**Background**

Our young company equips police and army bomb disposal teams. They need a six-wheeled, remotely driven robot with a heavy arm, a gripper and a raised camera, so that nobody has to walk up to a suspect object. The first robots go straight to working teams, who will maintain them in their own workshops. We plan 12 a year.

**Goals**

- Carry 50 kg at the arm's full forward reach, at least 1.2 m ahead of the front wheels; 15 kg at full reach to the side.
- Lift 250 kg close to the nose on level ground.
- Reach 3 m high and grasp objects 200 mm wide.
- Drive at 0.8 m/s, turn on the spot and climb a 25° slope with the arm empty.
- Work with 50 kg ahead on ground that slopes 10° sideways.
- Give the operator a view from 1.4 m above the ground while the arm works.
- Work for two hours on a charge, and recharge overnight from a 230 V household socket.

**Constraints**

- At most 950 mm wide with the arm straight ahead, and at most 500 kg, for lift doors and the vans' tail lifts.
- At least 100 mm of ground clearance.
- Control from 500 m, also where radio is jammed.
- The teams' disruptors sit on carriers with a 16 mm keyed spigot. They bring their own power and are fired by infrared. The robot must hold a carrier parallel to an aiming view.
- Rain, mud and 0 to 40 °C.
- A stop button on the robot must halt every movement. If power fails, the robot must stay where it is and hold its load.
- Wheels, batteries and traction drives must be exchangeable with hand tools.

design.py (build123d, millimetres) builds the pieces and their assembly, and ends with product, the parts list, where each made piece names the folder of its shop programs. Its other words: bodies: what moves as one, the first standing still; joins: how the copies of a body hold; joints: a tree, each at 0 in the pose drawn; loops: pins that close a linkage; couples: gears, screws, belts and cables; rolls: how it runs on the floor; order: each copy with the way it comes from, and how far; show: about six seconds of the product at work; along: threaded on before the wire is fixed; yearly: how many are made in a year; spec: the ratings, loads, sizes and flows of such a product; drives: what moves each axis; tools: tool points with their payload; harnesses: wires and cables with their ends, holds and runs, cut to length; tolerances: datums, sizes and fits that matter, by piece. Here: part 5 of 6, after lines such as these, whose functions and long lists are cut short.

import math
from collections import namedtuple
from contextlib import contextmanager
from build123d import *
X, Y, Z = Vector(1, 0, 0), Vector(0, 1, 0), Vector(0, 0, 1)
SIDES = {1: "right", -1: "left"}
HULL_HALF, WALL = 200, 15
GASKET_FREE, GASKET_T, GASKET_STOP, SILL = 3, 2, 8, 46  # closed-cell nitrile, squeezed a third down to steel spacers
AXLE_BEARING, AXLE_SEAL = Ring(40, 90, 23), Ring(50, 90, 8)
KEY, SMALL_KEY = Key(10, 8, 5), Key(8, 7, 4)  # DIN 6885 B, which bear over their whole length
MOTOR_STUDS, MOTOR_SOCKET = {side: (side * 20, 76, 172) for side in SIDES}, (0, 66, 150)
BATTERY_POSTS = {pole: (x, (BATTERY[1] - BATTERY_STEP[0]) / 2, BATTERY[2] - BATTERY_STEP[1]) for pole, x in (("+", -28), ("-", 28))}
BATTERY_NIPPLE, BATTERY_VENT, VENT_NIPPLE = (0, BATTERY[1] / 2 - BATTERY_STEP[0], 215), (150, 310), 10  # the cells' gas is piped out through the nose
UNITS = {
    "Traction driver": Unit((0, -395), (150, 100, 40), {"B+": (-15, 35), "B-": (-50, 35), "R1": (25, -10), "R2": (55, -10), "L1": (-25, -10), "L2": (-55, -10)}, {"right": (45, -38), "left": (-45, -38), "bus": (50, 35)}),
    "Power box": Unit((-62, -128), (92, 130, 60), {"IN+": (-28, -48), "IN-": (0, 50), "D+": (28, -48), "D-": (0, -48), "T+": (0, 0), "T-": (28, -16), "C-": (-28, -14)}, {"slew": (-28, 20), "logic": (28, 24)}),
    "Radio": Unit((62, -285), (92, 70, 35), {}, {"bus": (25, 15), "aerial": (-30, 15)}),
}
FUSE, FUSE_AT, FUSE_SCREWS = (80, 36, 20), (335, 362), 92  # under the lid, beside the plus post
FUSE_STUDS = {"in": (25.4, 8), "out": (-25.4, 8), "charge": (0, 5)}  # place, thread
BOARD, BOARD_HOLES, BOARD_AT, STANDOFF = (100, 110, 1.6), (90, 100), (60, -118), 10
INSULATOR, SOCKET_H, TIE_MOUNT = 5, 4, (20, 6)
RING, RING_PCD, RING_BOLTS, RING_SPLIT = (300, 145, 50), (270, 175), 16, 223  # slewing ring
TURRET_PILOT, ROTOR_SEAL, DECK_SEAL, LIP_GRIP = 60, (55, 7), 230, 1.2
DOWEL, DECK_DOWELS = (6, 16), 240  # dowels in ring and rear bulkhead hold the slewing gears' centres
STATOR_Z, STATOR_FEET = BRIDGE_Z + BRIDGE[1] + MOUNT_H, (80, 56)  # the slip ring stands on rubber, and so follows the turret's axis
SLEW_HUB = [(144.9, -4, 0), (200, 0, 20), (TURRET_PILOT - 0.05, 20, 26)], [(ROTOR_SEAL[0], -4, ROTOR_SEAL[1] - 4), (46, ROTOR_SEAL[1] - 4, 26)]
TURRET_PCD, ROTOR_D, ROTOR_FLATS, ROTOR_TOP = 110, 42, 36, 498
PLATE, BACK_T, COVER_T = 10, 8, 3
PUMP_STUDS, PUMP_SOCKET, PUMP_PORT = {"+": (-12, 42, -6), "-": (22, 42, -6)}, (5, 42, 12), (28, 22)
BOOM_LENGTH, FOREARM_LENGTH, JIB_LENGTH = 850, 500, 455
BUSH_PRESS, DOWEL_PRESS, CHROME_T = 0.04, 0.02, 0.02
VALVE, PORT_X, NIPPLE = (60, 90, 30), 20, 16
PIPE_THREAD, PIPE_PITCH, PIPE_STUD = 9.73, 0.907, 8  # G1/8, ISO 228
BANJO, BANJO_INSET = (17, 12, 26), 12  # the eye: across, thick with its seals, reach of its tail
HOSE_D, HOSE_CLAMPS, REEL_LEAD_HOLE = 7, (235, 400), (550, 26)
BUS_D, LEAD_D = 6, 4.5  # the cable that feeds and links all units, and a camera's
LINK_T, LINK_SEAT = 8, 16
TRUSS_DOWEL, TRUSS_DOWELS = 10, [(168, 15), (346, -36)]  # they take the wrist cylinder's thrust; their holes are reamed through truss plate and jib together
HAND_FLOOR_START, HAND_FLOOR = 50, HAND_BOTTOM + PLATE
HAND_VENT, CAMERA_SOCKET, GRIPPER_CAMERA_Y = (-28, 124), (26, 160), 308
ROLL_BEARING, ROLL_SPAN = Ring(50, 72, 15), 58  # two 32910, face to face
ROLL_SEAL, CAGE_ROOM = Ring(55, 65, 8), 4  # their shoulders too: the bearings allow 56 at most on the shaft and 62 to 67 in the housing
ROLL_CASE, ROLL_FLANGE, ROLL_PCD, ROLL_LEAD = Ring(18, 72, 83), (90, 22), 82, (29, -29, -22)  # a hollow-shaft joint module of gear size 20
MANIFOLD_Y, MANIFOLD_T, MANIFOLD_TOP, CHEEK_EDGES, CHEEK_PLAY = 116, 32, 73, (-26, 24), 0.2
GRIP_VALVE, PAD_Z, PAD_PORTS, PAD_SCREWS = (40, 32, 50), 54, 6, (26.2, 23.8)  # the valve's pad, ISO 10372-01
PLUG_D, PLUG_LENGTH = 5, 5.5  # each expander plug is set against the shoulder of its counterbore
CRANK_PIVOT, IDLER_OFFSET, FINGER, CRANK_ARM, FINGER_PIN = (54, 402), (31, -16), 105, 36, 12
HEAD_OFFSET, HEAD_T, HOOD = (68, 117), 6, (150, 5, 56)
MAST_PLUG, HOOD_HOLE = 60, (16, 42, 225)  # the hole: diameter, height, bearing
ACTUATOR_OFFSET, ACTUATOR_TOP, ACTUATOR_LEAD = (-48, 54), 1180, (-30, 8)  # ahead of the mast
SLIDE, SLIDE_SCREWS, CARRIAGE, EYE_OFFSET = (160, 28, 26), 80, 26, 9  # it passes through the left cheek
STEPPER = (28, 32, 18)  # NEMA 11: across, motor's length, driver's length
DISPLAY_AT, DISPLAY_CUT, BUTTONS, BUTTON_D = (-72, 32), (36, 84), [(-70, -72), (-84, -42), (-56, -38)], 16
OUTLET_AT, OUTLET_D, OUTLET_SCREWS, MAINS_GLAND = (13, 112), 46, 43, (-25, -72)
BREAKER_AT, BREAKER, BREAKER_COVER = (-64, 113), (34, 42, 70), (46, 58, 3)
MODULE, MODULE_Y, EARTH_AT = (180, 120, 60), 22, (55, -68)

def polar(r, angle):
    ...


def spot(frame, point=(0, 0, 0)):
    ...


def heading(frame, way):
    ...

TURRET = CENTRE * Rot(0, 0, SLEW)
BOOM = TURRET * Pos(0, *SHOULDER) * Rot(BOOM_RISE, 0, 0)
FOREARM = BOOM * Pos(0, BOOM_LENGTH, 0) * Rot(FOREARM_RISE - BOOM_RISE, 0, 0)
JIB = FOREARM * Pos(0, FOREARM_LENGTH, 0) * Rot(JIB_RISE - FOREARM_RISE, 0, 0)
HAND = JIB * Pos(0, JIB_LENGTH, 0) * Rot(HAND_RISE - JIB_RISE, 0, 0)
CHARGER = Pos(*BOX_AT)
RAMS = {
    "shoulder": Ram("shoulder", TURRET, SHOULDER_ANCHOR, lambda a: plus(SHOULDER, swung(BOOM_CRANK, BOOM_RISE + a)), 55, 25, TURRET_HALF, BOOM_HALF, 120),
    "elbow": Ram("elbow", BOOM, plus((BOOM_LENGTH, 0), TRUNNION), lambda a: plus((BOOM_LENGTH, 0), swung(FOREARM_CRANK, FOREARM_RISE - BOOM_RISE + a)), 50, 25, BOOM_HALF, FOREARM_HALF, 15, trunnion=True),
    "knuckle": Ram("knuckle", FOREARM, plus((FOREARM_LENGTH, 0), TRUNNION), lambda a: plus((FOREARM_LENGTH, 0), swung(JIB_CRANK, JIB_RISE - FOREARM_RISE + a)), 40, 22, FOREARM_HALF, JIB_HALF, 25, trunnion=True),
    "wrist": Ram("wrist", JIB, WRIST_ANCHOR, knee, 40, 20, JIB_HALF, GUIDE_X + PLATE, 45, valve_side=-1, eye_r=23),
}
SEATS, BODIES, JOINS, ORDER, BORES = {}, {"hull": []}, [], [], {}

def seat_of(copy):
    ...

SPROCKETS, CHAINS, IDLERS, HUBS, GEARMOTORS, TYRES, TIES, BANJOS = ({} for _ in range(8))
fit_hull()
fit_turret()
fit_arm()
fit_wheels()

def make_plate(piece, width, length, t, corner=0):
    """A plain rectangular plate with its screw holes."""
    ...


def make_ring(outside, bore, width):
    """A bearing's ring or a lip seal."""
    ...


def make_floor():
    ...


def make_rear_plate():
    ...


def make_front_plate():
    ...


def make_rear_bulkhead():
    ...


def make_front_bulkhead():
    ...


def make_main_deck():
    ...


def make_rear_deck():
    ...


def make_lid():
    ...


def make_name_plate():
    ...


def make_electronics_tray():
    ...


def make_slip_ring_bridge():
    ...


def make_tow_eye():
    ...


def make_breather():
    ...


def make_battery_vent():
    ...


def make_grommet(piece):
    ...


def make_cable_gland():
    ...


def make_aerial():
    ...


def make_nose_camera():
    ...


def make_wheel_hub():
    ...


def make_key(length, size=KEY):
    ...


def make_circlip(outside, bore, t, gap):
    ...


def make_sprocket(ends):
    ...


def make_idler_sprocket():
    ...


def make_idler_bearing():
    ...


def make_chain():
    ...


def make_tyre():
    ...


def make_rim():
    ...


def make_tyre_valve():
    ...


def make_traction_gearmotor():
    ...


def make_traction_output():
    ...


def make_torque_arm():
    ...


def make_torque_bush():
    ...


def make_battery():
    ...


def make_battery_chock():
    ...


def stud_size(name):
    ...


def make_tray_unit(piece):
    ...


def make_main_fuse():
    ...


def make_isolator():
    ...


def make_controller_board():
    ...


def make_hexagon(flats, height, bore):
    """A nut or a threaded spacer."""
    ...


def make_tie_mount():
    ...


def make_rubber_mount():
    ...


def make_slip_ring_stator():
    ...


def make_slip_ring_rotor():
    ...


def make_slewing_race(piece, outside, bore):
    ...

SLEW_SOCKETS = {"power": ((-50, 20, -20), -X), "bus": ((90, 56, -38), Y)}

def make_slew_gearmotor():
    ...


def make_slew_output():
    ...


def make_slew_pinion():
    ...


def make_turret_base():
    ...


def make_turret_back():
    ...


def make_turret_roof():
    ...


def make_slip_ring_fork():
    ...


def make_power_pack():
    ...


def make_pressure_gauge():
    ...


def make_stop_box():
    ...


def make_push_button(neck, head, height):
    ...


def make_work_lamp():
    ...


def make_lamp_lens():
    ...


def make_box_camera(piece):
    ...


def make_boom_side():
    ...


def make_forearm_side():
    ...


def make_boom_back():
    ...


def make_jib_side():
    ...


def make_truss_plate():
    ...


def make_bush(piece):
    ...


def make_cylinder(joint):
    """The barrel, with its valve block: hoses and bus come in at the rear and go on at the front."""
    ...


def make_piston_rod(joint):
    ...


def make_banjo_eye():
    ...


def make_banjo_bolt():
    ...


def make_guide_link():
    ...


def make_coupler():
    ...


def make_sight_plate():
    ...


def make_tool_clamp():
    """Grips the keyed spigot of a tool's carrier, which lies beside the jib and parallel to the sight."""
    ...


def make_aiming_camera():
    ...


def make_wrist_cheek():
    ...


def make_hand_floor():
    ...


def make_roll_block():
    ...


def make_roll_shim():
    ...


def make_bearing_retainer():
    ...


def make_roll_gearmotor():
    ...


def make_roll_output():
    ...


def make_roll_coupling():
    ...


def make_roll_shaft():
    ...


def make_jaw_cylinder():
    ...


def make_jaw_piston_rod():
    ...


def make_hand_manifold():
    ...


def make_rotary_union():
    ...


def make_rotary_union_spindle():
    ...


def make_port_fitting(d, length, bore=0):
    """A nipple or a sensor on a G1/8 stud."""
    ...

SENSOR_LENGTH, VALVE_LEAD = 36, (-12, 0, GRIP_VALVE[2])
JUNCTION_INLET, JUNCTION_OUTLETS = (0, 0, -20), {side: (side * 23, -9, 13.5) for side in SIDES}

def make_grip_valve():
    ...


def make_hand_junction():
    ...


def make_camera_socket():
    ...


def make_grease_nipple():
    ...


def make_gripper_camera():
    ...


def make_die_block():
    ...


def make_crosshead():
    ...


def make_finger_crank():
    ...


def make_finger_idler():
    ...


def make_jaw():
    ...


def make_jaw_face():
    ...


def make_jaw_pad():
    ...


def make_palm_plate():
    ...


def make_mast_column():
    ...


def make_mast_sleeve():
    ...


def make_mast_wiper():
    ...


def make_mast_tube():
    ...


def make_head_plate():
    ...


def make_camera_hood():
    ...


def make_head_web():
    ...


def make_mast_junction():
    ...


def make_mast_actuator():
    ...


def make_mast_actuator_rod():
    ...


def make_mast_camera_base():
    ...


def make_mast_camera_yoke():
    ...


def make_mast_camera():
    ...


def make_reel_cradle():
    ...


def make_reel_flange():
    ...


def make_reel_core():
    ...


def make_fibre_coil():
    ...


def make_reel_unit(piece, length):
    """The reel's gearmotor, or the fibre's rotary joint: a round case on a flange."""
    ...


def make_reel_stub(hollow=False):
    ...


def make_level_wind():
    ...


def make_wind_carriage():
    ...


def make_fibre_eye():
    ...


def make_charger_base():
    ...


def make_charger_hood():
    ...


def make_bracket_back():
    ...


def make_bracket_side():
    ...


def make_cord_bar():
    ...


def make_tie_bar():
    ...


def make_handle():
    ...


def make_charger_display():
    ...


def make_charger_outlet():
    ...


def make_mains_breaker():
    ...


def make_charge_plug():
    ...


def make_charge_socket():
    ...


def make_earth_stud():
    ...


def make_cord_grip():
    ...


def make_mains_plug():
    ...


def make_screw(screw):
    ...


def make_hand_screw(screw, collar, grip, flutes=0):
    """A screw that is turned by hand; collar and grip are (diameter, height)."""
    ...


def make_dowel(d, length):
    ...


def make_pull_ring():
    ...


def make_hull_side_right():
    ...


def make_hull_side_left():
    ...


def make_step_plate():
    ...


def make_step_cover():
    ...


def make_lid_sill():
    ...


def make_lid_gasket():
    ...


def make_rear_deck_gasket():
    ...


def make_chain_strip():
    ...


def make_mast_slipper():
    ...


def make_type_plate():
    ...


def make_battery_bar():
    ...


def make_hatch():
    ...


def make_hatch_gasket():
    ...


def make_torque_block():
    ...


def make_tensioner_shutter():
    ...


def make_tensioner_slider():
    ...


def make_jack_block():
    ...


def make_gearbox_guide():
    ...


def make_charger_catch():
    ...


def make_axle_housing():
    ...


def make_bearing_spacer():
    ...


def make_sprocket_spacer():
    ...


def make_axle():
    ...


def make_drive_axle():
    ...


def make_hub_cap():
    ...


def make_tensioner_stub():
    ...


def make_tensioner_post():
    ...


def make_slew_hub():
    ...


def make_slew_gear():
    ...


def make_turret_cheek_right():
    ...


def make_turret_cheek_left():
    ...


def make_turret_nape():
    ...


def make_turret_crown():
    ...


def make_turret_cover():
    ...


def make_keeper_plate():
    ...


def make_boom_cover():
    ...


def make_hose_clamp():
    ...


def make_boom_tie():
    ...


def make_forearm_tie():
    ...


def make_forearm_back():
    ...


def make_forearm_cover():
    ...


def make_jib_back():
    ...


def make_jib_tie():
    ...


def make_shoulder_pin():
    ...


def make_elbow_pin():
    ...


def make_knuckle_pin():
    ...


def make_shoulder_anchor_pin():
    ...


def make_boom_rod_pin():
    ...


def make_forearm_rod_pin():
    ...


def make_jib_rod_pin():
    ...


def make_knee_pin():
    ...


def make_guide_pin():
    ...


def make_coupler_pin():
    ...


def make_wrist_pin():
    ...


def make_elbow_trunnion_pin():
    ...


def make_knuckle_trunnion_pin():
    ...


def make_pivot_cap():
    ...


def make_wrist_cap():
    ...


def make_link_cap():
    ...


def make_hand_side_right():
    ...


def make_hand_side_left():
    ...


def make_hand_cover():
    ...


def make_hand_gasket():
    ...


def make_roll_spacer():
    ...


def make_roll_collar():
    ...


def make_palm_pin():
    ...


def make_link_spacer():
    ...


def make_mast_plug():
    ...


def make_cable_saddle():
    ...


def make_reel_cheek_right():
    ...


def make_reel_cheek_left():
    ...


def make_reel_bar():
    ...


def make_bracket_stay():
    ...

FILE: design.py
#
# Rails
#   BAT    24 V from two 12 V 110 Ah batteries in series, through a 250 A fuse and the isolator to the power box: 170 A, 225 A at the peak
#   DRIVE  BAT behind the power box's contactor, each on a self-resetting breaker: traction driver 175 A (146 A rated, limited to 200 A),
#          turret 90 A by the slip ring (pump 70 A and SERVO), slew motor 15 A. The boards run travel and arm in turn
#   SERVO  DRIVE for the small drives. Hull, on a 4 A breaker: mast actuator 1.7 A, pan and tilt 0.6 A. Turret, on the power pack's 10 A
#          outlet: roll motor 4.2 A, five valves 3 A and the reel's pull 0.3 A, or in travel reel 4.6 A and level wind 0.2 A
#   PGND   the return of DRIVE and SERVO. It meets GND, the return of the logic, only at the power box's minus stud: the boards keep them
#          apart, and each drive's CAN port and enable are isolated. So no motor current takes the trunk, even if a power brush lifts
#   +24V   BAT on a 6 A breaker that feeds no motor: AUX 1.3 A and 0.9 A, lamp 1 A, coils 0.6 A and both boards 0.1 A, 3.9 A in all
#   STOP   +24V behind the stop switch, 0.6 A: the contactor's coil and the pump's enable.
#          So the switch cuts DRIVE and SERVO: the valves spring to centre and the brakes fall, while cameras and radio stay on
#   AUX    +24V behind a 2 A resetting fuse on each board: radio, cameras and the drivers' logic. The lamp has another
#   +3V3   made on each board, 0.1 A, as is +12V for the gate driver
#   L, N   230 V in the charger box only, behind a 10 A 30 mA breaker: charger 2 A and outlet.
#          The charger feeds the batteries with 15 A through its dock and a 20 A fuse, ahead of the isolator
# Drives and inputs
#   traction motors: traction driver, 16 mm2 pairs; their brakes and encoders: the same driver, one 8-core cable each
#   slew motor: its own driver, a 2.5 mm2 cable and the bus
#   pump: its speed controller, with enable and CAN on J1 of the turret's board; stop switch on J2, work lamp on J10
#   valves, stroke and pressure sensors: the node in each cylinder's valve block, the bus from block to block
#   roll motor with brake and encoder, and the grip's valve with its pressure sensor: their own drivers, the bus by way of the hand's junction
#   reel and level wind: their own drivers, the bus by way of the fibre joint
#   mast actuator and its potentiometer: J9 of the hull's board, which carries the tilt sensor; pan, tilt, all cameras and the radio: the bus
#   aiming camera, gripper camera and level wind: fused outlets of the wrist's valve block, the hand's junction and the fibre joint
#   tools have their own cells and firing circuits, and are commanded by infrared
# The bus carries its supply, CAN and one pair of two-wire Ethernet (IEEE 1901), which bears branches and slip rings: all cameras send at once

BUS_NETS = ["GND", "CAN_H", "CAN_L", "VIDEO_P", "VIDEO_N"]  # from pin 2 on
TRUNK_NETS = ["+24V", *BUS_NETS, "STOP", "GND"]
DRIVE_BUS_NETS = ["SERVO", "PGND", "AUX", *BUS_NETS]
SUPPLY_NETS = ["SERVO", "PGND", "STOP", "COIL", "+24V", "GND", "CAN_H", "CAN_L"]
# J5 has ten ways and J1 eight, so their leads can't be swapped; J1's lead, pushed into J5 from pin 1, meets only like nets and empty ways
DRIVE_SOCKET_NETS = ["SERVO", "PGND", "", "", "VIDEO_P", "AUX", "GND", "CAN_H", "CAN_L", "VIDEO_N"]
MAST_NETS = ["MAST_A", "MAST_B", "+3V3", "MAST_AT", "GND"]
BOARD_SOCKETS = {"J1": (-12, 17), "J2": (18, -15), "J3": (-6, -12), "J4": (-26, 42), "J5": (-2, 42), "J6": (22, 42), "J7": (36, 17), "J8": (38, -12), "J9": (35, -38), "J10": (-30, 2)}
CORE_COLOURS = ["brown", "blue", "white", "black", "grey", "pink", "red", "violet"]
BATTERIES_IN = f"Nut M8-{len(SEATS['Nut M8'])}"
HARNESSES = []


def cable(size, d, nets, *amps, heavy=None):
    """A cable whose first cores carry the currents, pair by pair. heavy: the section of the first pair, if it is larger."""
    loads = [a for a in amps for _ in range(2)] + [0.1] * len(nets)
    cores = [[net, str(n), str(n), "green-yellow" if net == "PE" else CORE_COLOURS[n - 1], loads[n - 1]] for n, net in enumerate(nets, 1) if net]
    for core in cores[:2] if heavy else []:
        core[3] += f" {heavy} mm2"
    return {"kind": f"{len(cores)}x{size}", "d": d, "cores": cores}


def bus(amps):
    return cable("0.14 twisted-pair robot cable", BUS_D, ["AUX", *BUS_NETS], amps, heavy=0.5)


def from_drive_socket(line):
    """The drives' bus, with its first end pinned for J5."""
    return {**line, "cores": [[net, str(DRIVE_SOCKET_NETS.index(net) + 1), *rest] for net, _, *rest in line["cores"]]}


ARM_BUS = cable("0.14 twisted-pair robot cable, for flexing on four diameters", BUS_D, DRIVE_BUS_NETS, 7.5, 0.6, heavy=1.0)
ARM_PLUG = {"amps": 10, "mm2": 1.0}  # a hybrid insert, with two power contacts and six for signals
MAST_BUS = cable("0.14 twisted-pair robot cable", BUS_D, DRIVE_BUS_NETS, 0.6, 0.3, heavy=0.5)
CAMERA_LEAD = cable("0.14 twisted-pair robot cable", LEAD_D, ["AUX", *BUS_NETS], 0.2)
TRUNK = cable("0.5 twisted-pair cable", 7.3, TRUNK_NETS, 2.6)


def end(copy, by, at, out, frame=None, **more):
    """Where a line ends on a copy, in the copy's own coordinates unless a frame is given."""
    frame = frame or seat_of(copy)
    return {"on": copy, "by": by, "at": spot(frame, at), "out": list(heading(frame, out)), **more}


def ring(copy, at, out, axis=Z, d=6, **more):
    return end(copy, f"ring M{d}", Vector(at) + axis * INSULATOR, out, row=list(heading(seat_of(copy), axis)), **more)


def plug(copy, by, at, out=Z, **more):
    return end(copy, by, Vector(at) + out * SOCKET_H, out, keyed="numbered sleeve", **more)


def tray_ring(piece, name, out):
    return ring(f"{piece}-1", (*UNITS[piece].studs[name], UNITS[piece].size[2]), out, d=stud_size(name))


def tray_plug(piece, name, by):
    return plug(f"{piece}-1", by, (*UNITS[piece].sockets[name], UNITS[piece].size[2]))


def on_board(number, ref):
    return {"board": f"Controller board-{number}", "ref": ref, "keyed": "numbered sleeve"}


def grip(copy, at, way):
    return {"by": copy, "at": spot(seat_of(copy), at), "along": list(heading(seat_of(copy), way))}


def tie(name, d):
    seat = seat_of(TIES[name])
    return {"tie": TIES[name], "at": spot(seat, (0, 0, TIE_MOUNT[1] + d / 2)), "along": list(heading(seat, X))}


def via(frame, *points):
    return [spot(frame, point) for point in points]


def harness(name, after, *runs, lines, covers={}):
    """runs: ends, holds, lengths and points in turn. lines: what is laid, with its first and last end."""
    stops = [item for run in runs for item in run if isinstance(item, dict)]
    stops = [stop for k, stop in enumerate(stops) if stop not in stops[:k]]

    def tag(item):
        return f"{'h' if 'along' in item else 'x'}{stops.index(item) + 1}" if isinstance(item, dict) else item

    entry = {"name": name, "after": after, "ends": {tag(s): s for s in stops if "along" not in s}, "holds": {tag(s): s for s in stops if "along" in s}}
    entry["runs"] = [{"via": [tag(item) for item in run], **({"cover": covers[k]} if k in covers else {})} for k, run in enumerate(runs)]
    entry["wires"] = [[line[0], f"{tag(a)}.1", f"{tag(b)}.1", *line[1:]] for line, a, b in lines if isinstance(line, tuple)]
    entry["cables"] = [{**line, "from": tag(a), "to": tag(b)} for line, a, b in lines if isinstance(line, dict)]
    HARNESSES.append(entry)


def lay(name, after, line, *run, **more):
    """One wire, cable or hose from end to end."""
    harness(name, after, run, lines=[(line, run[0], run[-1])], **more)


def wire_power():
    after, late = "Slip ring stator-1", BATTERIES_IN

    def heavy(net, mm2, amps):
        return net, f"{mm2} mm2 silicone {'black' if net.endswith(('GND', '2')) else 'red'}", amps

    def post(number, pole, out):
        return ring(f"Battery-{number}", BATTERY_POSTS[pole], out, d=8, after=late)

    def fuse(stud, out):
        return ring("Main fuse-1", (FUSE_STUDS[stud][0], 0, FUSE[2]), out, d=FUSE_STUDS[stud][1])

    def dock(y):
        return end("Charge socket-1", "lead", (0, y, -WALL - 5), -Z)

    lay("Battery link", late, heavy("MID", 50, 170), post(1, "+", Y), 136, [0, 505, 352], post(2, "-", Y))
    lay("Battery plus", late, heavy("CELLS", 50, 170), post(2, "+", -X), 103, fuse("in", X))
    lay("Battery minus", after, heavy("GND", 50, 170), post(1, "-", X), 280, [168, 390, 358], tie("minus", 12), 194, tie("arch", 12), 312, [118, -50, 352], [55, -58, 305], [10, -68, 245], tray_ring("Power box", "IN-", X))
    lay("Fuse lead", after, heavy("FUSED", 50, 170), fuse("out", -X), 112, ring("Isolator-1", (15, 0, -32), X, -Z, 8))
    lay("Box lead", after, heavy("BAT", 50, 170), ring("Isolator-1", (-15, 0, -32), -X, -Z, 8), 360, [-140, 26, 394], tie("battery", 12), 333, [-160, -290, 370], [-120, -265, 265], tray_ring("Power box", "IN+", -Y), covers={0: "braid"})
    lay("Charging plus", after, heavy("CHARGE", 2.5, 15), dock(4), 510, [0, -480, 385], [-60, -425, 405], [-125, -388, 400], tie("charge", 4), 360, [-140, 26, 355], tie("fuse", 4), 230, [-158, 305, 322], fuse("charge", -Y))
    lay("Charging minus", after, heavy("GND", 2.5, 15), dock(-4), 575, [0, -470, 330], [-5, -392, 262], [-80, -280, 262], [-125, -175, 250], tray_ring("Power box", "C-", -X))
    for number, side in enumerate(SIDES, 1):
        nipple, outlet = end(f"Battery-{number}", "fitting", Vector(BATTERY_NIPPLE) + Y * VENT_NIPPLE, Y), end(f"Battery vent-{number}", "fitting", (0, 0, -WALL - VENT_NIPPLE), -Z)
        lay(f"Gas hose {SIDES[side]}", late, {"kind": "PU hose 6x4", "d": 6}, nipple, 240, outlet)
    for pole, net in (("+", "DRIVE"), ("-", "PGND")):
        lay(f"Traction supply {pole}", after, heavy(net, 50, 146), tray_ring("Power box", f"D{pole}", -Y), 167, tray_ring("Traction driver", f"B{pole}", Y))
    lay("Turret supply +", after, heavy("DRIVE", 25, 78), tray_ring("Power box", "T+", -Y), 143, [-48, -185, 255], end("Slip ring stator-1", "lead", (-13, -8, 0), -Z))
    lay("Turret supply -", after, heavy("PGND", 25, 78), tray_ring("Power box", "T-", Vector(0.6, -0.8)), 113, end("Slip ring stator-1", "lead", (0, 13, 0), -Z))
    for side, name in SIDES.items():
        motor, letter = GEARMOTORS[side][0], name[0].upper()
        lay(f"Motor lead {letter}1", after, heavy(f"{letter}1", 16, 73), tray_ring("Traction driver", f"{letter}1", -Y), 175, [side * 26, -440, 250], ring(motor, MOTOR_STUDS[-side], -Z, Y))
        lay(f"Motor lead {letter}2", after, heavy(f"{letter}2", 16, 73), tray_ring("Traction driver", f"{letter}2", X * side), 180, [side * 92, -415, 250], ring(motor, MOTOR_STUDS[side], -Z, Y))
        feedback = cable("0.25 twisted-pair cable", 6, [f"{letter}_{net}" for net in ("BRAKE+", "BRAKE-", "5V", "0V", "A+", "A-", "B+", "B-")], 0.8)
        lay(f"Brake and encoder {letter}", after, feedback, tray_plug("Traction driver", name, "M12 8"), 77, plug(motor, "M12 8", MOTOR_SOCKET, -Z))


def wire_hull():
    early, after = "Slip ring stator-1", "@slewing drive"
    lay("Board supply", early, cable("0.75 cable", 7.3, SUPPLY_NETS[:6], 2.3, 0.3, 5.6), on_board(1, "J1"), 195, [40, -102, 280], [0, -103, 305], tray_plug("Power box", "logic", "M12 power 6"))
    lay("Hull trunk", early, TRUNK, on_board(1, "J3"), 168, end("Slip ring stator-1", "lead", (13, -4, 0), -Z))
    lay("Radio bus", early, bus(0.5), on_board(1, "J8"), 220, [96, -160, 255], [90, -225, 278], tray_plug("Radio", "bus", "M12 6"))
    lay("Traction bus", early, bus(0.2), on_board(1, "J7"), 365, [118, -140, 235], [124, -280, 240], [90, -345, 275], tray_plug("Traction driver", "bus", "M12 6"), covers={0: "braid"})
    lay("Slew bus", after, bus(0.2), on_board(1, "J4"), 280, [55, -85, 250], [85, -140, 335], plug("Slew gearmotor-1", "M12 6", *SLEW_SOCKETS["bus"]))
    lay("Slew supply", after, cable("2.5 cable", 8.3, ["DRIVE", "PGND"], 13), tray_plug("Power box", "slew", "M12 power 2"), 290, [-105, -150, 345], [-135, -270, 358], plug("Slew gearmotor-1", "M12 power 2", *SLEW_SOCKETS["power"]))
    lay("Nose camera lead", after, bus(0.2), on_board(1, "J6"), 338, [105, -62, 270], [140, 10, 315], tie("waist", BUS_D), 323, tie("nose", BUS_D), 255, [90, 540, 280], plug("Nose camera-1", "M8 6", (0, 0, -WALL), -Z, after=BATTERIES_IN))
    threaded = {**on_board(1, "J5"), "fitted_in_place": True}  # its crimped contacts are pushed into the housing once the cable is through the deck
    ends = threaded, end("Mast junction-1", "M8 8", (12, 11, 9), Y, fitted_in_place=True), on_board(1, "J9"), end("Mast actuator-1", "lead", (*ACTUATOR_LEAD, 0), -Z)
    first, second = tie("ring", 10), tie("tail", 10)
    harness("Mast feed", "@rear deck",
            [ends[0], 345, [100, -100, 290], first], [ends[2], 298, [125, -130, 290], first], [first, 236, [138, -392, 392], second],
            [second, 206, [150, -533, 410], [124, -564, 442], grip("Cable gland-1", (0, 0, 4), Z), 228, tie("mast", BUS_D), 201, ends[1]], [second, 225, [148, -535, 415], [118, -560, 450], [98, -552, 490], ends[3]],
            lines=[(from_drive_socket(MAST_BUS), *ends[:2]), (cable("0.25 cable", 4.8, MAST_NETS, 1.7), *ends[2:])])
    foot, head = end("Mast junction-1", "mould", (-11, 11, 16), Y), end("Mast camera base-1", "M8 8", (*polar(59, HOOD_HOLE[2]), HOOD_HOLE[1] - HOOD[2]), Vector(*polar(1, HOOD_HOLE[2])))
    cuff = {"at": [101, -620, 1584], "along": [0.3, 0, 0.95]}
    harness("Mast loop", "@rear deck",
            [foot, 820, [108, -600, 942], [78, -600, 924], [42, -602, 963], [38, -610, 1130], [82, -620, 1490], cuff], [cuff, 60, grip("Cable saddle-1", (0, 0, BUS_D / 2), Y), 76, head],
            lines=[(MAST_BUS, foot, head)], covers={0: "conduit 14"})
    lay("Aerial lead", "@rear deck", {"kind": "coax RG316", "d": 2.5}, tray_plug("Radio", "aerial", "SMA"), 345, [0, -285, 255], [-130, -385, 268], tie("aerial", 2.5), 280, [-172, -555, 355], [-168, -588, 440], [-166, -570, 471], end("Aerial-1", "SMA", (0, 0, -14), -Z))


def valve_port(joint, x, front):
    """A hose nipple or banjo, or between them the bus socket, at the rear or the front of a cylinder's valve block."""
    if x and joint == "wrist":
        return end(BANJOS[x, front], "fitting", (BANJO[2], 0, BANJO[1] / 2), X)
    ram, copy, out = RAMS[joint], f"{joint.capitalize()} cylinder-1", Y if front else -Y
    at = Vector(x, ram.valve_y + front * VALVE[1], ram.port_z)
    return end(copy, "fitting", at + out * NIPPLE, out) if x else plug(copy, "push-pull 8", at, out, **ARM_PLUG)


def valve_branch(joint, y):
    ram = RAMS[joint]
    return end(f"{joint.capitalize()} cylinder-1", "lead", (0, ram.valve_y + y, ram.valve_side * (ram.radius + VALVE[2])), Z * ram.valve_side)


def wire_turret():
    after, top = "Work lamp-1", ROTOR_TOP - STATOR_Z
    for pole, line, x in (("+", ("DRIVE", "25 mm2 silicone red", 78), -8), ("-", ("PGND", "25 mm2 silicone black", 78), 8)):
        lay(f"Pump supply {pole}", after, line, end("Slip ring rotor-1", "lead", (x, -12, top), Z), 76, ring("Power pack-1", PUMP_STUDS[pole], -Z, Y))
    lay("Turret trunk", after, TRUNK, end("Slip ring rotor-1", "lead", (6, 12, top), Z), 79, on_board(2, "J3"))
    pump = cable("0.25 twisted-pair cable", BUS_D, [*SUPPLY_NETS[:4], "", "", *SUPPLY_NETS[6:]], 7.5, 0.3, heavy=1.0)
    lay("Pump lead", after, pump, end("Power pack-1", "lead", Vector(PUMP_SOCKET) + Y * SOCKET_H, Y), 90, on_board(2, "J1"))
    lay("Stop lead", after, cable("0.5 cable", 4.8, ["+24V", "STOP"], 0.6), end("Stop box-1", "lead", (30, 0, -1), X), 220, *via(TURRET, (50, -20, 555), (20, 38, 548)), on_board(2, "J2"))
    lay("Lamp lead", after, cable("0.34 cable", 4.4, ["LAMP_FEED", "LAMP"], 1), end("Work lamp-1", "lead", (0, 0, 0), -Z), 128, on_board(2, "J10"))
    for side, camera, ref, grommet in ((1, "Turret camera", "J6", "Lead grommet-1"), (-1, "Rear camera", "J4", "Lead grommet-2")):
        lay(f"{camera} lead", "Rear camera-1", CAMERA_LEAD, end(f"{camera}-1", "lead", (0, 0, 0), -Z), 120, *via(TURRET, (side * 48, -52, 780)), tie(SIDES[side], LEAD_D), 76,
            grip(grommet, (0, 0, -2), -Z), 170 if side > 0 else 105, *via(TURRET, (25, 15, 602) if side > 0 else (-18, -28, 604)), on_board(2, ref))

def wire_arm():
    hose, thin_hose = {"kind": "black hydraulic hose DN4", "d": HOSE_D}, {"kind": "black hydraulic hose DN2", "d": 5}  # the thin one feeds only the grip, 0.4 L/min
    for name, x in (("pressure hose", -PORT_X), ("return hose", PORT_X), ("bus", 0)):
        line, plugged = (hose, 0) if x else (ARM_BUS, 22)  # a plug stands further out than a nipple
        if x:
            lay(f"Turret {name}", "Rear camera-1", line, end("Power pack-1", "fitting", (x, PUMP_PORT[0], PUMP_PORT[1] + NIPPLE), Z), 185, spot(seat_of(f"Hose grommet-{1 + (x > 0)}")), valve_port("shoulder", x, False))
        else:
            lay(f"Turret {name}", "Rear camera-1", from_drive_socket(line), on_board(2, "J5"), 120, *via(TURRET, (2, -18, 602)), grip("Bus grommet-1", (0, 0, -2), Z), 105, valve_port("shoulder", x, False))
        first, second = (grip(f"Hose clamp-{n}", (-x, 0, line["d"] / 2), Y) for n in (1, 2))
        lay(f"Shoulder {name}", "Boom rod pin-1", line, valve_port("shoulder", x, True), 410 if x else 385, *via(TURRET, (x, -48, 960)), *via(BOOM, (x, 10, -27), (x, 110, 5)), first, 166, second, 148 - plugged, valve_port("elbow", x, False))
        lay(f"Elbow {name}", "Forearm rod pin-1", line, valve_port("elbow", x, True), 448 if x else 416, *via(FOREARM, (2 * x, -75, -5), (1.7 * x, 0, 25), (1.7 * x, 90, -15)), valve_port("knuckle", x, False))
        if x:
            lay(f"Knuckle {name}", "Banjo bolt-4", line, valve_port("knuckle", x, True), 371, *via(FOREARM, (1.5 * x, 410, -12)), *via(JIB, (1.3 * x, -6, -20), (1.2 * x, 70, -30), (x, 125, -40)), valve_port("wrist", x, False))
            lay(f"Wrist {name}", "Knee pin-1", thin_hose, valve_port("wrist", x, True), 253, *via(JIB, (x, 380, 2), (x, JIB_LENGTH, 8)), end(f"Hose nipple-{1 + (x < 0)}", "fitting", (0, 0, NIPPLE), Z))
        else:
            lay(f"Knuckle {name}", "Banjo bolt-4", line, valve_port("knuckle", x, True), 384, *via(FOREARM, (x, 420, -5)), *via(JIB, (x, -6, 22), (x, 70, -18), (x, 115, -40)), valve_port("wrist", x, False))  # over the pin, apart from the hoses
            lay(f"Wrist {name}", "Knee pin-1", line, valve_port("wrist", x, True), 260, *via(JIB, (x, 390, 14), (x, JIB_LENGTH, -10)), plug("Hand junction-1", "push-pull 8", JUNCTION_INLET, -Z, **ARM_PLUG))
    reel = cable("0.14 twisted-pair robot cable", BUS_D, DRIVE_BUS_NETS, 4.8, 0.2, heavy=1.0)
    lay("Reel bus", "@reel", reel, valve_branch("elbow", 5), 275, *via(BOOM, (-3, 548, 50), (-40, 520, 68), (-74, 480, 74), (-78, 400, 88)), plug("Fibre joint-1", "push-pull 8", (0, 28, 16), Y, **ARM_PLUG), covers={0: "braid"})
    across = {"tie": "Reel bar-2", "at": spot(seat_of("Reel bar-2"), (-6 - BUS_D / 2, 0, 0)), "along": list(heading(BOOM, X))}
    lay("Reel motor lead", "@reel", reel, end("Fibre joint-1", "lead", (*polar(32, 145), 12), Vector(*polar(1, 145))), 230, *via(BOOM, (-72, 250, 105), (-58, 207, 100)), across,
        230, *via(BOOM, (58, 207, 100), (72, 250, 105)), end("Reel gearmotor-1", "lead", (*polar(32, -145), 12), Vector(*polar(1, -145))))
    lay("Level wind lead", "@reel", cable("0.14 twisted-pair cable", 3.8, ["WIND", "PGND", "CAN_H", "CAN_L"], 0.2), end("Level wind-1", "lead", (-141, STEPPER[0] / 2, SLIDE[2] / 2), Y), 165,
        *via(BOOM, (-128, 318, 88)), end("Fibre joint-1", "lead", (*polar(32, 125), 28), Vector(*polar(1, 125))))
    lay("Aiming camera lead", "Banjo bolt-4", CAMERA_LEAD, valve_branch("wrist", 12), 245, *via(JIB, (10, 185, -72), (22, 110, -95), (40, 84, -135), (62, 82, -156)), end("Aiming camera-1", "lead", (-38, -22, 26), -Y))


def wire_hand():
    after, nets = "@hand floor", ["SERVO", "PGND", "CAN_H", "CAN_L"]
    outlets = {side: plug("Hand junction-1", "push-pull 4", at, -Y) for side, at in JUNCTION_OUTLETS.items()}
    lay("Roll motor lead", after, cable("0.14 twisted-pair cable", LEAD_D, nets, 4.2, heavy=0.5), end("Roll gearmotor-1", "lead", ROLL_LEAD, -Z), 85, *via(HAND, (27, 150, 37)), outlets[1])
    lay("Grip valve lead", after, cable("0.25 twisted-pair cable", 4, nets, 0.6), end("Grip valve-1", "lead", VALVE_LEAD, Z), 110, *via(HAND, (-26, 186, 46), (-35, 168, 30), (-29, 146, 36)), outlets[-1])
    lay("Grip sensor lead", after, cable("0.14 cable", 3.4, ["GRIP_5V", "GRIP_0V", "GRIP_BAR"]), end("Grip sensor-1", "lead", (0, 0, SENSOR_LENGTH), Z), 95,
        *via(HAND, (30, 192, PAD_Z), (15, 211, PAD_Z)), plug("Grip valve-1", "M5 3", (0, 0, GRIP_VALVE[2])))
    level = HAND_FLOOR + 4
    lay("Camera socket lead", after, CAMERA_LEAD, end("Hand junction-1", "mould", (CAMERA_SOCKET[0], MANIFOLD_Y + 20, level), Y, HAND), 17, end("Camera socket-1", "mould", (0, -7, 4), -Y))
    lay("Gripper camera lead", "Knee pin-1", CAMERA_LEAD, end("Camera socket-1", "M8 6", (0, 0, -PLATE), -Z), 210, *via(HAND, (24, 162, -105), (16, 210, -138), (6, 275, -112)), end("Gripper camera-1", "lead", (0, -14, 24), Z))


def wire_charger():
    module, top = "Charger module-1", MODULE[2]
    mains = cable("1.5 mains cable", 7.5, ["L", "N", "PE"], 10)

    def breaker(x, y, depth, out):
        return end("Mains breaker-1", "screw", (x, y, -depth), out)

    lay("Mains lead", "Charger outlet-1", mains, breaker(-7, -11, BREAKER[2], -Z), 145, *via(CHARGER, (*MAINS_GLAND, 50)), grip("Cord grip-1", (0, 0, 4), Z), 285, [-70, -804, 170], [-125, -795, 70], end("Mains plug-1", "mould", (0, 0, 0), -Z))
    lay("Outlet lead", "Charger outlet-1", mains, breaker(BREAKER[0] / 2, 0, BREAKER[2] - 8, X), 78, end("Charger outlet-1", "screw", (0, 0, -28), -Z))
    lay("Module lead", "Charger outlet-1", cable("1.0 mains cable", 6.5, ["L", "N", "PE"], 2), breaker(9, 6, BREAKER[2], -Z), 105, end(module, "lead", (-10, -25, top), Z))
    lay("Earth lead", "Charger outlet-1", ("PE", "1.5 mm2 green-yellow"), breaker(0, -BREAKER[1] / 2, 18, -Y), 100, ring("Earth stud-1", (0, 0, 0), X, d=5))
    lay("Hood earth lead", "@charger hood", ("PE", "1.5 mm2 green-yellow"), breaker(-9, 12, BREAKER[2], -Z), 120, *via(CHARGER, (-12, -66, 135)), ring("Earth stud-2", (0, 0, 0), -X, d=5))
    lay("Display lead", "@charger hood", cable("0.14 cable", 3.8, ["PANEL+", "PANEL-", "DATA", "CLOCK"], 0.1), end(module, "lead", (-40, 20, top), Z), 130, end("Charger display-1", "lead", (0, 0, -16), -Z))
    for n in range(1, len(BUTTONS) + 1):
        lay(f"Button lead {n}", "@charger hood", cable("0.14 cable", 3.2, [f"KEY{n}", "PANEL-"], 0.1), end(module, "lead", (-55, 15 * n - 65, top), Z), 140, end(f"Charger button-{n}", "lead", (0, 0, -15), -Z))
    lay("Charging lead", "@charger hood", cable("2.5 cable", 7.4, ["CHARGE", "GND"], 15), end(module, "lead", (-10, 20, top), Z), 105, end("Charge plug-1", "screw", (0, 0, -16), -Z))


wire_power()
wire_hull()
wire_turret()
wire_arm()
wire_hand()
wire_charger()


def copies(piece, part):
    return [seat * part for seat in SEATS[piece]]


if __name__ == "__main__":
    assembly = Compound(children=[
        seat_of("Hull side right-1") * make_hull_side_right(),  # Hull side right-1
        seat_of("Hull side left-1") * make_hull_side_left(),  # Hull side left-1
        seat_of("Floor-1") * make_floor(),  # Floor-1
        seat_of("Rear plate-1") * make_rear_plate(),  # Rear plate-1
        seat_of("Front plate-1") * make_front_plate(),  # Front plate-1
        seat_of("Rear bulkhead-1") * make_rear_bulkhead(),  # Rear bulkhead-1
        seat_of("Front bulkhead-1") * make_front_bulkhead(),  # Front bulkhead-1
        seat_of("Step plate-1") * make_step_plate(),  # Step plate-1
        seat_of("Main deck-1") * make_main_deck(),  # Main deck-1
        seat_of("Rear deck-1") * make_rear_deck(),  # Rear deck-1
        seat_of("Lid-1") * make_lid(),  # Lid-1
        seat_of("Lid sill-1") * make_lid_sill(),  # Lid sill-1
        seat_of("Lid gasket-1") * make_lid_gasket(),  # Lid gasket-1
        seat_of("Rear deck gasket-1") * make_rear_deck_gasket(),  # Rear deck gasket-1
        seat_of("Hatch-1") * make_hatch(),  # Hatch-1
        seat_of("Hatch gasket-1") * make_hatch_gasket(),  # Hatch gasket-1
        *copies("Chain strip", make_chain_strip()),  # Chain strip
        seat_of("Mast slipper-1") * make_mast_slipper(),  # Mast slipper-1
        *copies("Name plate", make_name_plate()),  # Name plate
        seat_of("Type plate-1") * make_type_plate(),  # Type plate-1
        seat_of("Step cover-1") * make_step_cover(),  # Step cover-1
        seat_of("Electronics tray-1") * make_electronics_tray(),  # Electronics tray-1
        seat_of("Slip ring bridge-1") * make_slip_ring_bridge(),  # Slip ring bridge-1
        *copies("Battery bar", make_battery_bar()),  # Battery bar
        seat_of("Battery chock-1") * make_battery_chock(),  # Battery chock-1
        *copies("Axle housing", make_axle_housing()),  # Axle housing
        *copies("Bearing spacer", make_bearing_spacer()),  # Bearing spacer
        *copies("Sprocket spacer", make_sprocket_spacer()),  # Sprocket spacer
        *copies("Axle", make_axle()),  # Axle
        *copies("Drive axle", make_drive_axle()),  # Drive axle
        *copies("Wheel hub", make_wheel_hub()),  # Wheel hub
        *copies("Hub cap", make_hub_cap()),  # Hub cap
        *copies("Tensioner stub", make_tensioner_stub()),  # Tensioner stub
        *copies("Tensioner post", make_tensioner_post()),  # Tensioner post
        *copies("Tensioner shutter", make_tensioner_shutter()),  # Tensioner shutter
        *copies("Tensioner slider", make_tensioner_slider()),  # Tensioner slider
        *copies("Jack block", make_jack_block()),  # Jack block
        seat_of("Gearbox guide-1") * make_gearbox_guide(),  # Gearbox guide-1
        *copies("Torque arm", make_torque_arm()),  # Torque arm
        *copies("Torque block", make_torque_block()),  # Torque block
        seat_of("Slew hub-1") * make_slew_hub(),  # Slew hub-1
        seat_of("Slew gear-1") * make_slew_gear(),  # Slew gear-1
        seat_of("Slew pinion-1") * make_slew_pinion(),  # Slew pinion-1
        seat_of("Turret base-1") * make_turret_base(),  # Turret base-1
        seat_of("Turret cheek right-1") * make_turret_cheek_right(),  # Turret cheek right-1
        seat_of("Turret cheek left-1") * make_turret_cheek_left(),  # Turret cheek left-1
        seat_of("Turret back-1") * make_turret_back(),  # Turret back-1
        seat_of("Turret nape-1") * make_turret_nape(),  # Turret nape-1
        seat_of("Turret crown-1") * make_turret_crown(),  # Turret crown-1
        seat_of("Turret roof-1") * make_turret_roof(),  # Turret roof-1
        seat_of("Turret cover-1") * make_turret_cover(),  # Turret cover-1
        seat_of("Slip ring fork-1") * make_slip_ring_fork(),  # Slip ring fork-1
        *copies("Keeper plate", make_keeper_plate()),  # Keeper plate
        *copies("Boom side", make_boom_side()),  # Boom side
        seat_of("Boom back-1") * make_boom_back(),  # Boom back-1
        seat_of("Boom tie-1") * make_boom_tie(),  # Boom tie-1
        seat_of("Boom cover-1") * make_boom_cover(),  # Boom cover-1
        *copies("Hose clamp", make_hose_clamp()),  # Hose clamp
        *copies("Forearm side", make_forearm_side()),  # Forearm side
        seat_of("Forearm back-1") * make_forearm_back(),  # Forearm back-1
        seat_of("Forearm tie-1") * make_forearm_tie(),  # Forearm tie-1
        seat_of("Forearm cover-1") * make_forearm_cover(),  # Forearm cover-1
        *copies("Jib side", make_jib_side()),  # Jib side
        seat_of("Jib back-1") * make_jib_back(),  # Jib back-1
        seat_of("Jib tie-1") * make_jib_tie(),  # Jib tie-1
        *copies("Truss plate", make_truss_plate()),  # Truss plate
        seat_of("Sight plate-1") * make_sight_plate(),  # Sight plate-1
        seat_of("Tool clamp-1") * make_tool_clamp(),  # Tool clamp-1
        *copies("Guide link", make_guide_link()),  # Guide link
        *copies("Coupler", make_coupler()),  # Coupler
        seat_of("Shoulder pin-1") * make_shoulder_pin(),  # Shoulder pin-1
        seat_of("Elbow pin-1") * make_elbow_pin(),  # Elbow pin-1
        seat_of("Knuckle pin-1") * make_knuckle_pin(),  # Knuckle pin-1
        seat_of("Shoulder anchor pin-1") * make_shoulder_anchor_pin(),  # Shoulder anchor pin-1
        seat_of("Boom rod pin-1") * make_boom_rod_pin(),  # Boom rod pin-1
        seat_of("Forearm rod pin-1") * make_forearm_rod_pin(),  # Forearm rod pin-1
        *copies("Jib rod pin", make_jib_rod_pin()),  # Jib rod pin
        seat_of("Knee pin-1") * make_knee_pin(),  # Knee pin-1
        seat_of("Guide pin-1") * make_guide_pin(),  # Guide pin-1
        seat_of("Coupler pin-1") * make_coupler_pin(),  # Coupler pin-1
        *copies("Wrist pin", make_wrist_pin()),  # Wrist pin
        *copies("Elbow trunnion pin", make_elbow_trunnion_pin()),  # Elbow trunnion pin
        *copies("Knuckle trunnion pin", make_knuckle_trunnion_pin()),  # Knuckle trunnion pin
        *copies("Pivot cap", make_pivot_cap()),  # Pivot cap
        *copies("Wrist cap", make_wrist_cap()),  # Wrist cap
        *copies("Link cap", make_link_cap()),  # Link cap
        seat_of("Hand side right-1") * make_hand_side_right(),  # Hand side right-1
        seat_of("Hand side left-1") * make_hand_side_left(),  # Hand side left-1
        *copies("Wrist cheek", make_wrist_cheek()),  # Wrist cheek
        seat_of("Hand floor-1") * make_hand_floor(),  # Hand floor-1
        seat_of("Hand cover-1") * make_hand_cover(),  # Hand cover-1
        seat_of("Roll block-1") * make_roll_block(),  # Roll block-1
        seat_of("Roll shim-1") * make_roll_shim(),  # Roll shim-1
        seat_of("Bearing retainer-1") * make_bearing_retainer(),  # Bearing retainer-1
        seat_of("Hand manifold-1") * make_hand_manifold(),  # Hand manifold-1
        *copies("Hand gasket", make_hand_gasket()),  # Hand gasket
        seat_of("Roll shaft-1") * make_roll_shaft(),  # Roll shaft-1
        seat_of("Roll spacer-1") * make_roll_spacer(),  # Roll spacer-1
        seat_of("Roll collar-1") * make_roll_collar(),  # Roll collar-1
        seat_of("Roll coupling-1") * make_roll_coupling(),  # Roll coupling-1
        seat_of("Crosshead-1") * make_crosshead(),  # Crosshead-1
        *copies("Die block", make_die_block()),  # Die block
        *copies("Finger crank", make_finger_crank()),  # Finger crank
        *copies("Finger idler", make_finger_idler()),  # Finger idler
        *copies("Jaw", make_jaw()),  # Jaw
        *copies("Jaw face", make_jaw_face()),  # Jaw face
        *copies("Jaw pad", make_jaw_pad()),  # Jaw pad
        *copies("Palm plate", make_palm_plate()),  # Palm plate
        *copies("Palm pin", make_palm_pin()),  # Palm pin
        *copies("Link spacer", make_link_spacer()),  # Link spacer
        seat_of("Mast column-1") * make_mast_column(),  # Mast column-1
        seat_of("Mast sleeve-1") * make_mast_sleeve(),  # Mast sleeve-1
        seat_of("Mast wiper-1") * make_mast_wiper(),  # Mast wiper-1
        seat_of("Mast tube-1") * make_mast_tube(),  # Mast tube-1
        seat_of("Mast plug-1") * make_mast_plug(),  # Mast plug-1
        seat_of("Head plate-1") * make_head_plate(),  # Head plate-1
        seat_of("Camera hood-1") * make_camera_hood(),  # Camera hood-1
        seat_of("Head web-1") * make_head_web(),  # Head web-1
        seat_of("Cable saddle-1") * make_cable_saddle(),  # Cable saddle-1
        seat_of("Reel cradle-1") * make_reel_cradle(),  # Reel cradle-1
        seat_of("Reel cheek right-1") * make_reel_cheek_right(),  # Reel cheek right-1
        seat_of("Reel cheek left-1") * make_reel_cheek_left(),  # Reel cheek left-1
        *copies("Reel flange", make_reel_flange()),  # Reel flange
        seat_of("Reel core-1") * make_reel_core(),  # Reel core-1
        *copies("Reel bar", make_reel_bar()),  # Reel bar
        seat_of("Charger base-1") * make_charger_base(),  # Charger base-1
        seat_of("Charger hood-1") * make_charger_hood(),  # Charger hood-1
        seat_of("Bracket back-1") * make_bracket_back(),  # Bracket back-1
        *copies("Bracket side", make_bracket_side()),  # Bracket side
        seat_of("Cord bar-1") * make_cord_bar(),  # Cord bar-1
        *copies("Tie bar", make_tie_bar()),  # Tie bar
        seat_of("Bracket stay-1") * make_bracket_stay(),  # Bracket stay-1
        seat_of("Charger catch-1") * make_charger_catch(),  # Charger catch-1
        *copies("Controller board", make_controller_board()),  # Controller board
        *copies("Tyre", make_tyre()),  # Tyre
        *copies("Rim", make_rim()),  # Rim
        *copies("Tyre valve", make_tyre_valve()),  # Tyre valve
        *copies("Bearing 6308 outer", make_ring(AXLE_BEARING.outside, 58.06, AXLE_BEARING.width)),  # Bearing 6308 outer
        *copies("Bearing 6308 inner", make_ring(58, AXLE_BEARING.bore, AXLE_BEARING.width)),  # Bearing 6308 inner
        *copies("Bearing 32910 outer", make_ring(ROLL_BEARING.outside, 62.06, ROLL_BEARING.width)),  # Bearing 32910 outer
        *copies("Bearing 32910 inner", make_ring(62, ROLL_BEARING.bore, ROLL_BEARING.width)),  # Bearing 32910 inner
        *copies("Axle seal", make_ring(AXLE_SEAL.outside + 0.04, AXLE_SEAL.bore, AXLE_SEAL.width)),  # Axle seal
        *copies("Roll seal", make_ring(ROLL_SEAL.outside + 0.04, ROLL_SEAL.bore, ROLL_SEAL.width)),  # Roll seal
        seat_of("Rotor seal-1") * make_ring(ROTOR_SEAL[0] + 0.04, ROTOR_D - LIP_GRIP, ROTOR_SEAL[1]),  # Rotor seal-1
        seat_of("Deck seal-1") * make_ring(DECK_SEAL + 0.04, SLEW_HUB[0][1][0] - LIP_GRIP, WALL),  # Deck seal-1
        *copies("Gasket spacer", make_ring(GASKET_STOP, 5.3, GASKET_T)),  # Gasket spacer
        *copies("Bore circlip", make_circlip(93.5, 79, 3, 12)),  # Bore circlip
        *copies("Shaft circlip", make_circlip(44.5, 36, 1.75, 5)),  # Shaft circlip
        *copies("Palm clip", make_circlip(18.5, 9, 1.1, 7.6)),  # Palm clip
        *copies("Idler circlip", make_circlip(24.2, 19, 1.2, 3)),  # Idler circlip
        seat_of("Roll circlip-1") * make_circlip(57, 47, 2, 6),  # Roll circlip-1
        seat_of("Pinion circlip-1") * make_circlip(30, 23.9, 1.2, 4),  # Pinion circlip-1
        *copies("Key 10", make_key(10, SMALL_KEY)),  # Key 10
        *copies("Key 45", make_key(45)),  # Key 45
        seat_of("Key 63-1") * make_key(63, SMALL_KEY),  # Key 63-1
        *copies("Key 100", make_key(100)),  # Key 100
        *copies("Sprocket", make_sprocket([-1])),  # Sprocket
        *copies("Double sprocket", make_sprocket(SIDES)),  # Double sprocket
        *copies("Idler sprocket", make_idler_sprocket()),  # Idler sprocket
        *copies("Idler bearing", make_idler_bearing()),  # Idler bearing
        *copies("Chain", make_chain()),  # Chain
        *copies("Traction gearmotor", make_traction_gearmotor()),  # Traction gearmotor
        *copies("Traction output", make_traction_output()),  # Traction output
        *copies("Torque bush", make_torque_bush()),  # Torque bush
        *copies("Battery", make_battery()),  # Battery
        seat_of("Traction driver-1") * make_tray_unit("Traction driver"),  # Traction driver-1
        seat_of("Power box-1") * make_tray_unit("Power box"),  # Power box-1
        seat_of("Main fuse-1") * make_main_fuse(),  # Main fuse-1
        seat_of("Radio-1") * make_tray_unit("Radio"),  # Radio-1
        seat_of("Isolator-1") * make_isolator(),  # Isolator-1
        *copies("Rubber mount", make_rubber_mount()),  # Rubber mount
        *copies("Tie mount", make_tie_mount()),  # Tie mount
        *copies("Board spacer", make_hexagon(5.5, STANDOFF, 3)),  # Board spacer
        seat_of("Slip ring stator-1") * make_slip_ring_stator(),  # Slip ring stator-1
        seat_of("Slip ring rotor-1") * make_slip_ring_rotor(),  # Slip ring rotor-1
        seat_of("Slewing ring outer-1") * make_slewing_race("Slewing ring outer", RING[0], RING_SPLIT + 0.06),  # Slewing ring outer-1
        seat_of("Slewing ring inner-1") * make_slewing_race("Slewing ring inner", RING_SPLIT, RING[1]),  # Slewing ring inner-1
        seat_of("Slew gearmotor-1") * make_slew_gearmotor(),  # Slew gearmotor-1
        seat_of("Slew output-1") * make_slew_output(),  # Slew output-1
        *copies("Tow eye", make_tow_eye()),  # Tow eye
        *copies("Breather", make_breather()),  # Breather
        seat_of("Cable gland-1") * make_cable_gland(),  # Cable gland-1
        *copies("Battery vent", make_battery_vent()),  # Battery vent
        seat_of("Hand vent-1") * make_breather(),  # Hand vent-1
        *copies("Hose grommet", make_grommet("Hose grommet")),  # Hose grommet
        seat_of("Bus grommet-1") * make_grommet("Bus grommet"),  # Bus grommet-1
        *copies("Lead grommet", make_grommet("Lead grommet")),  # Lead grommet
        seat_of("Aerial-1") * make_aerial(),  # Aerial-1
        seat_of("Nose camera-1") * make_nose_camera(),  # Nose camera-1
        seat_of("Power pack-1") * make_power_pack(),  # Power pack-1
        seat_of("Pressure gauge-1") * make_pressure_gauge(),  # Pressure gauge-1
        seat_of("Stop box-1") * make_stop_box(),  # Stop box-1
        seat_of("Stop button-1") * make_push_button(22, 36, 14),  # Stop button-1
        seat_of("Work lamp-1") * make_work_lamp(),  # Work lamp-1
        seat_of("Lamp lens-1") * make_lamp_lens(),  # Lamp lens-1
        seat_of("Turret camera-1") * make_box_camera("Turret camera"),  # Turret camera-1
        seat_of("Rear camera-1") * make_box_camera("Rear camera"),  # Rear camera-1
        seat_of("Shoulder cylinder-1") * make_cylinder("shoulder"),  # Shoulder cylinder-1
        seat_of("Shoulder piston rod-1") * make_piston_rod("shoulder"),  # Shoulder piston rod-1
        seat_of("Elbow cylinder-1") * make_cylinder("elbow"),  # Elbow cylinder-1
        seat_of("Elbow piston rod-1") * make_piston_rod("elbow"),  # Elbow piston rod-1
        seat_of("Knuckle cylinder-1") * make_cylinder("knuckle"),  # Knuckle cylinder-1
        seat_of("Knuckle piston rod-1") * make_piston_rod("knuckle"),  # Knuckle piston rod-1
        seat_of("Wrist cylinder-1") * make_cylinder("wrist"),  # Wrist cylinder-1
        seat_of("Wrist piston rod-1") * make_piston_rod("wrist"),  # Wrist piston rod-1
        *copies("Banjo eye", make_banjo_eye()),  # Banjo eye
        *copies("Banjo bolt", make_banjo_bolt()),  # Banjo bolt
        *copies("Shoulder bush", make_bush("Shoulder bush")),  # Shoulder bush
        *copies("Elbow bush", make_bush("Elbow bush")),  # Elbow bush
        *copies("Knuckle bush", make_bush("Knuckle bush")),  # Knuckle bush
        *copies("Wrist bush", make_bush("Wrist bush")),  # Wrist bush
        *copies("Wrapped bush", make_bush("Wrapped bush")),  # Wrapped bush
        *copies("Finger bush", make_bush("Finger bush")),  # Finger bush
        *copies("Jaw bush", make_bush("Jaw bush")),  # Jaw bush
        seat_of("Aiming camera-1") * make_aiming_camera(),  # Aiming camera-1
        seat_of("Roll gearmotor-1") * make_roll_gearmotor(),  # Roll gearmotor-1
        seat_of("Roll output-1") * make_roll_output(),  # Roll output-1
        seat_of("Jaw cylinder-1") * make_jaw_cylinder(),  # Jaw cylinder-1
        seat_of("Jaw piston rod-1") * make_jaw_piston_rod(),  # Jaw piston rod-1
        seat_of("Rotary union-1") * make_rotary_union(),  # Rotary union-1
        seat_of("Rotary union spindle-1") * make_rotary_union_spindle(),  # Rotary union spindle-1
        seat_of("Grip valve-1") * make_grip_valve(),  # Grip valve-1
        seat_of("Grip sensor-1") * make_port_fitting(13, SENSOR_LENGTH),  # Grip sensor-1
        *copies("Hose nipple", make_port_fitting(PIPE_THREAD, NIPPLE, 4)),  # Hose nipple
        *copies("Sealing plug", make_dowel(PLUG_D + BUSH_PRESS, PLUG_LENGTH)),  # Sealing plug
        seat_of("Hand junction-1") * make_hand_junction(),  # Hand junction-1
        seat_of("Camera socket-1") * make_camera_socket(),  # Camera socket-1
        seat_of("Grease nipple-1") * make_grease_nipple(),  # Grease nipple-1
        seat_of("Gripper camera-1") * make_gripper_camera(),  # Gripper camera-1
        *copies("Truss dowel", make_dowel(TRUSS_DOWEL, PLATE + LINK_T)),  # Truss dowel
        *copies("Deck dowel", make_dowel(*DOWEL)),  # Deck dowel
        *copies("Finger dowel", make_dowel(FINGER_PIN, 36)),  # Finger dowel
        seat_of("Mast junction-1") * make_mast_junction(),  # Mast junction-1
        seat_of("Mast actuator-1") * make_mast_actuator(),  # Mast actuator-1
        seat_of("Mast actuator rod-1") * make_mast_actuator_rod(),  # Mast actuator rod-1
        seat_of("Mast camera base-1") * make_mast_camera_base(),  # Mast camera base-1
        seat_of("Mast camera yoke-1") * make_mast_camera_yoke(),  # Mast camera yoke-1
        seat_of("Mast camera-1") * make_mast_camera(),  # Mast camera-1
        seat_of("Fibre coil-1") * make_fibre_coil(),  # Fibre coil-1
        seat_of("Reel gearmotor-1") * make_reel_unit("Reel gearmotor", 97),  # Reel gearmotor-1
        seat_of("Reel output-1") * make_reel_stub(),  # Reel output-1
        seat_of("Fibre joint-1") * make_reel_unit("Fibre joint", 45),  # Fibre joint-1
        seat_of("Fibre joint rotor-1") * make_reel_stub(hollow=True),  # Fibre joint rotor-1
        seat_of("Level wind-1") * make_level_wind(),  # Level wind-1
        seat_of("Wind carriage-1") * make_wind_carriage(),  # Wind carriage-1
        seat_of("Fibre eye-1") * make_fibre_eye(),  # Fibre eye-1
        *copies("Knob screw M8x12", make_hand_screw("Knob screw M8x12", (16, 8), (32, 14), 6)),  # Knob screw M8x12
        *copies("Locking screw M6x16", make_hand_screw("Locking screw M6x16", (22, 14), (15, 46))),  # Locking screw M6x16
        seat_of("Charger module-1") * make_plate("Charger module", *MODULE, 4),  # Charger module-1
        seat_of("Charger display-1") * make_charger_display(),  # Charger display-1
        *copies("Charger button", make_push_button(BUTTON_D, 19, 3)),  # Charger button
        seat_of("Charger outlet-1") * make_charger_outlet(),  # Charger outlet-1
        seat_of("Mains breaker-1") * make_mains_breaker(),  # Mains breaker-1
        seat_of("Charge plug-1") * make_charge_plug(),  # Charge plug-1
        seat_of("Charge socket-1") * make_charge_socket(),  # Charge socket-1
        *copies("Earth stud", make_earth_stud()),  # Earth stud

        seat_of("Cord grip-1") * make_cord_grip(),  # Cord grip-1
        seat_of("Mains plug-1") * make_mains_plug(),  # Mains plug-1
        *copies("Handle", make_handle()),  # Handle
        seat_of("Pull ring-1") * make_pull_ring(),  # Pull ring-1
        *copies("Button screw M3x6", make_screw("Button screw M3x6")),  # Button screw M3x6
        *copies("Button screw M3x8", make_screw("Button screw M3x8")),  # Button screw M3x8
        *copies("Button screw M3x10", make_screw("Button screw M3x10")),  # Button screw M3x10
        *copies("Button screw M3x14", make_screw("Button screw M3x14")),  # Button screw M3x14
        *copies("Button screw M4x8", make_screw("Button screw M4x8")),  # Button screw M4x8
        *copies("Button screw M4x10", make_screw("Button screw M4x10")),  # Button screw M4x10
        *copies("Button screw M4x16", make_screw("Button screw M4x16")),  # Button screw M4x16
        *copies("Button screw M5x10", make_screw("Button screw M5x10")),  # Button screw M5x10
        *copies("Button screw M5x12", make_screw("Button screw M5x12")),  # Button screw M5x12
        *copies("Button screw M5x20", make_screw("Button screw M5x20")),  # Button screw M5x20
        *copies("Button screw M5x25", make_screw("Button screw M5x25")),  # Button screw M5x25
        *copies("Button screw M6x12", make_screw("Button screw M6x12")),  # Button screw M6x12
        seat_of("Button screw M6x16-1") * make_screw("Button screw M6x16"),  # Button screw M6x16-1
        *copies("Button screw M6x22", make_screw("Button screw M6x22")),  # Button screw M6x22
        *copies("Button screw M6x25", make_screw("Button screw M6x25")),  # Button screw M6x25
        *copies("Button screw M6x35", make_screw("Button screw M6x35")),  # Button screw M6x35
        *copies("Button screw M8x12", make_screw("Button screw M8x12")),  # Button screw M8x12
        *copies("Button screw M8x16", make_screw("Button screw M8x16")),  # Button screw M8x16
        *copies("Button screw M8x20", make_screw("Button screw M8x20")),  # Button screw M8x20
        *copies("Button screw M8x30", make_screw("Button screw M8x30")),  # Button screw M8x30
        *copies("Button screw M10x25", make_screw("Button screw M10x25")),  # Button screw M10x25
        *copies("Button screw M10x40", make_screw("Button screw M10x40")),  # Button screw M10x40
        *copies("Cap screw M4x20", make_screw("Cap screw M4x20")),  # Cap screw M4x20
        *copies("Cap screw M4x30", make_screw("Cap screw M4x30")),  # Cap screw M4x30
        *copies("Cap screw M4x60", make_screw("Cap screw M4x60")),  # Cap screw M4x60
        *copies("Cap screw M5x20", make_screw("Cap screw M5x20")),  # Cap screw M5x20
        *copies("Cap screw M6x12", make_screw("Cap screw M6x12")),  # Cap screw M6x12
        *copies("Cap screw M8x25", make_screw("Cap screw M8x25")),  # Cap screw M8x25
        *copies("Cap screw M8x35", make_screw("Cap screw M8x35")),  # Cap screw M8x35
        seat_of("Cap screw M8x40-1") * make_screw("Cap screw M8x40"),  # Cap screw M8x40-1
        *copies("Cap screw M10x30", make_screw("Cap screw M10x30")),  # Cap screw M10x30
        seat_of("Cap screw M10x45-1") * make_screw("Cap screw M10x45"),  # Cap screw M10x45-1
        *copies("Cap screw M12x30", make_screw("Cap screw M12x30")),  # Cap screw M12x30
        *copies("Cap screw M12x60", make_screw("Cap screw M12x60")),  # Cap screw M12x60
        *copies("Flat screw M4x10", make_screw("Flat screw M4x10")),  # Flat screw M4x10
        *copies("Flat screw M4x12", make_screw("Flat screw M4x12")),  # Flat screw M4x12
        *copies("Flat screw M4x30", make_screw("Flat screw M4x30")),  # Flat screw M4x30
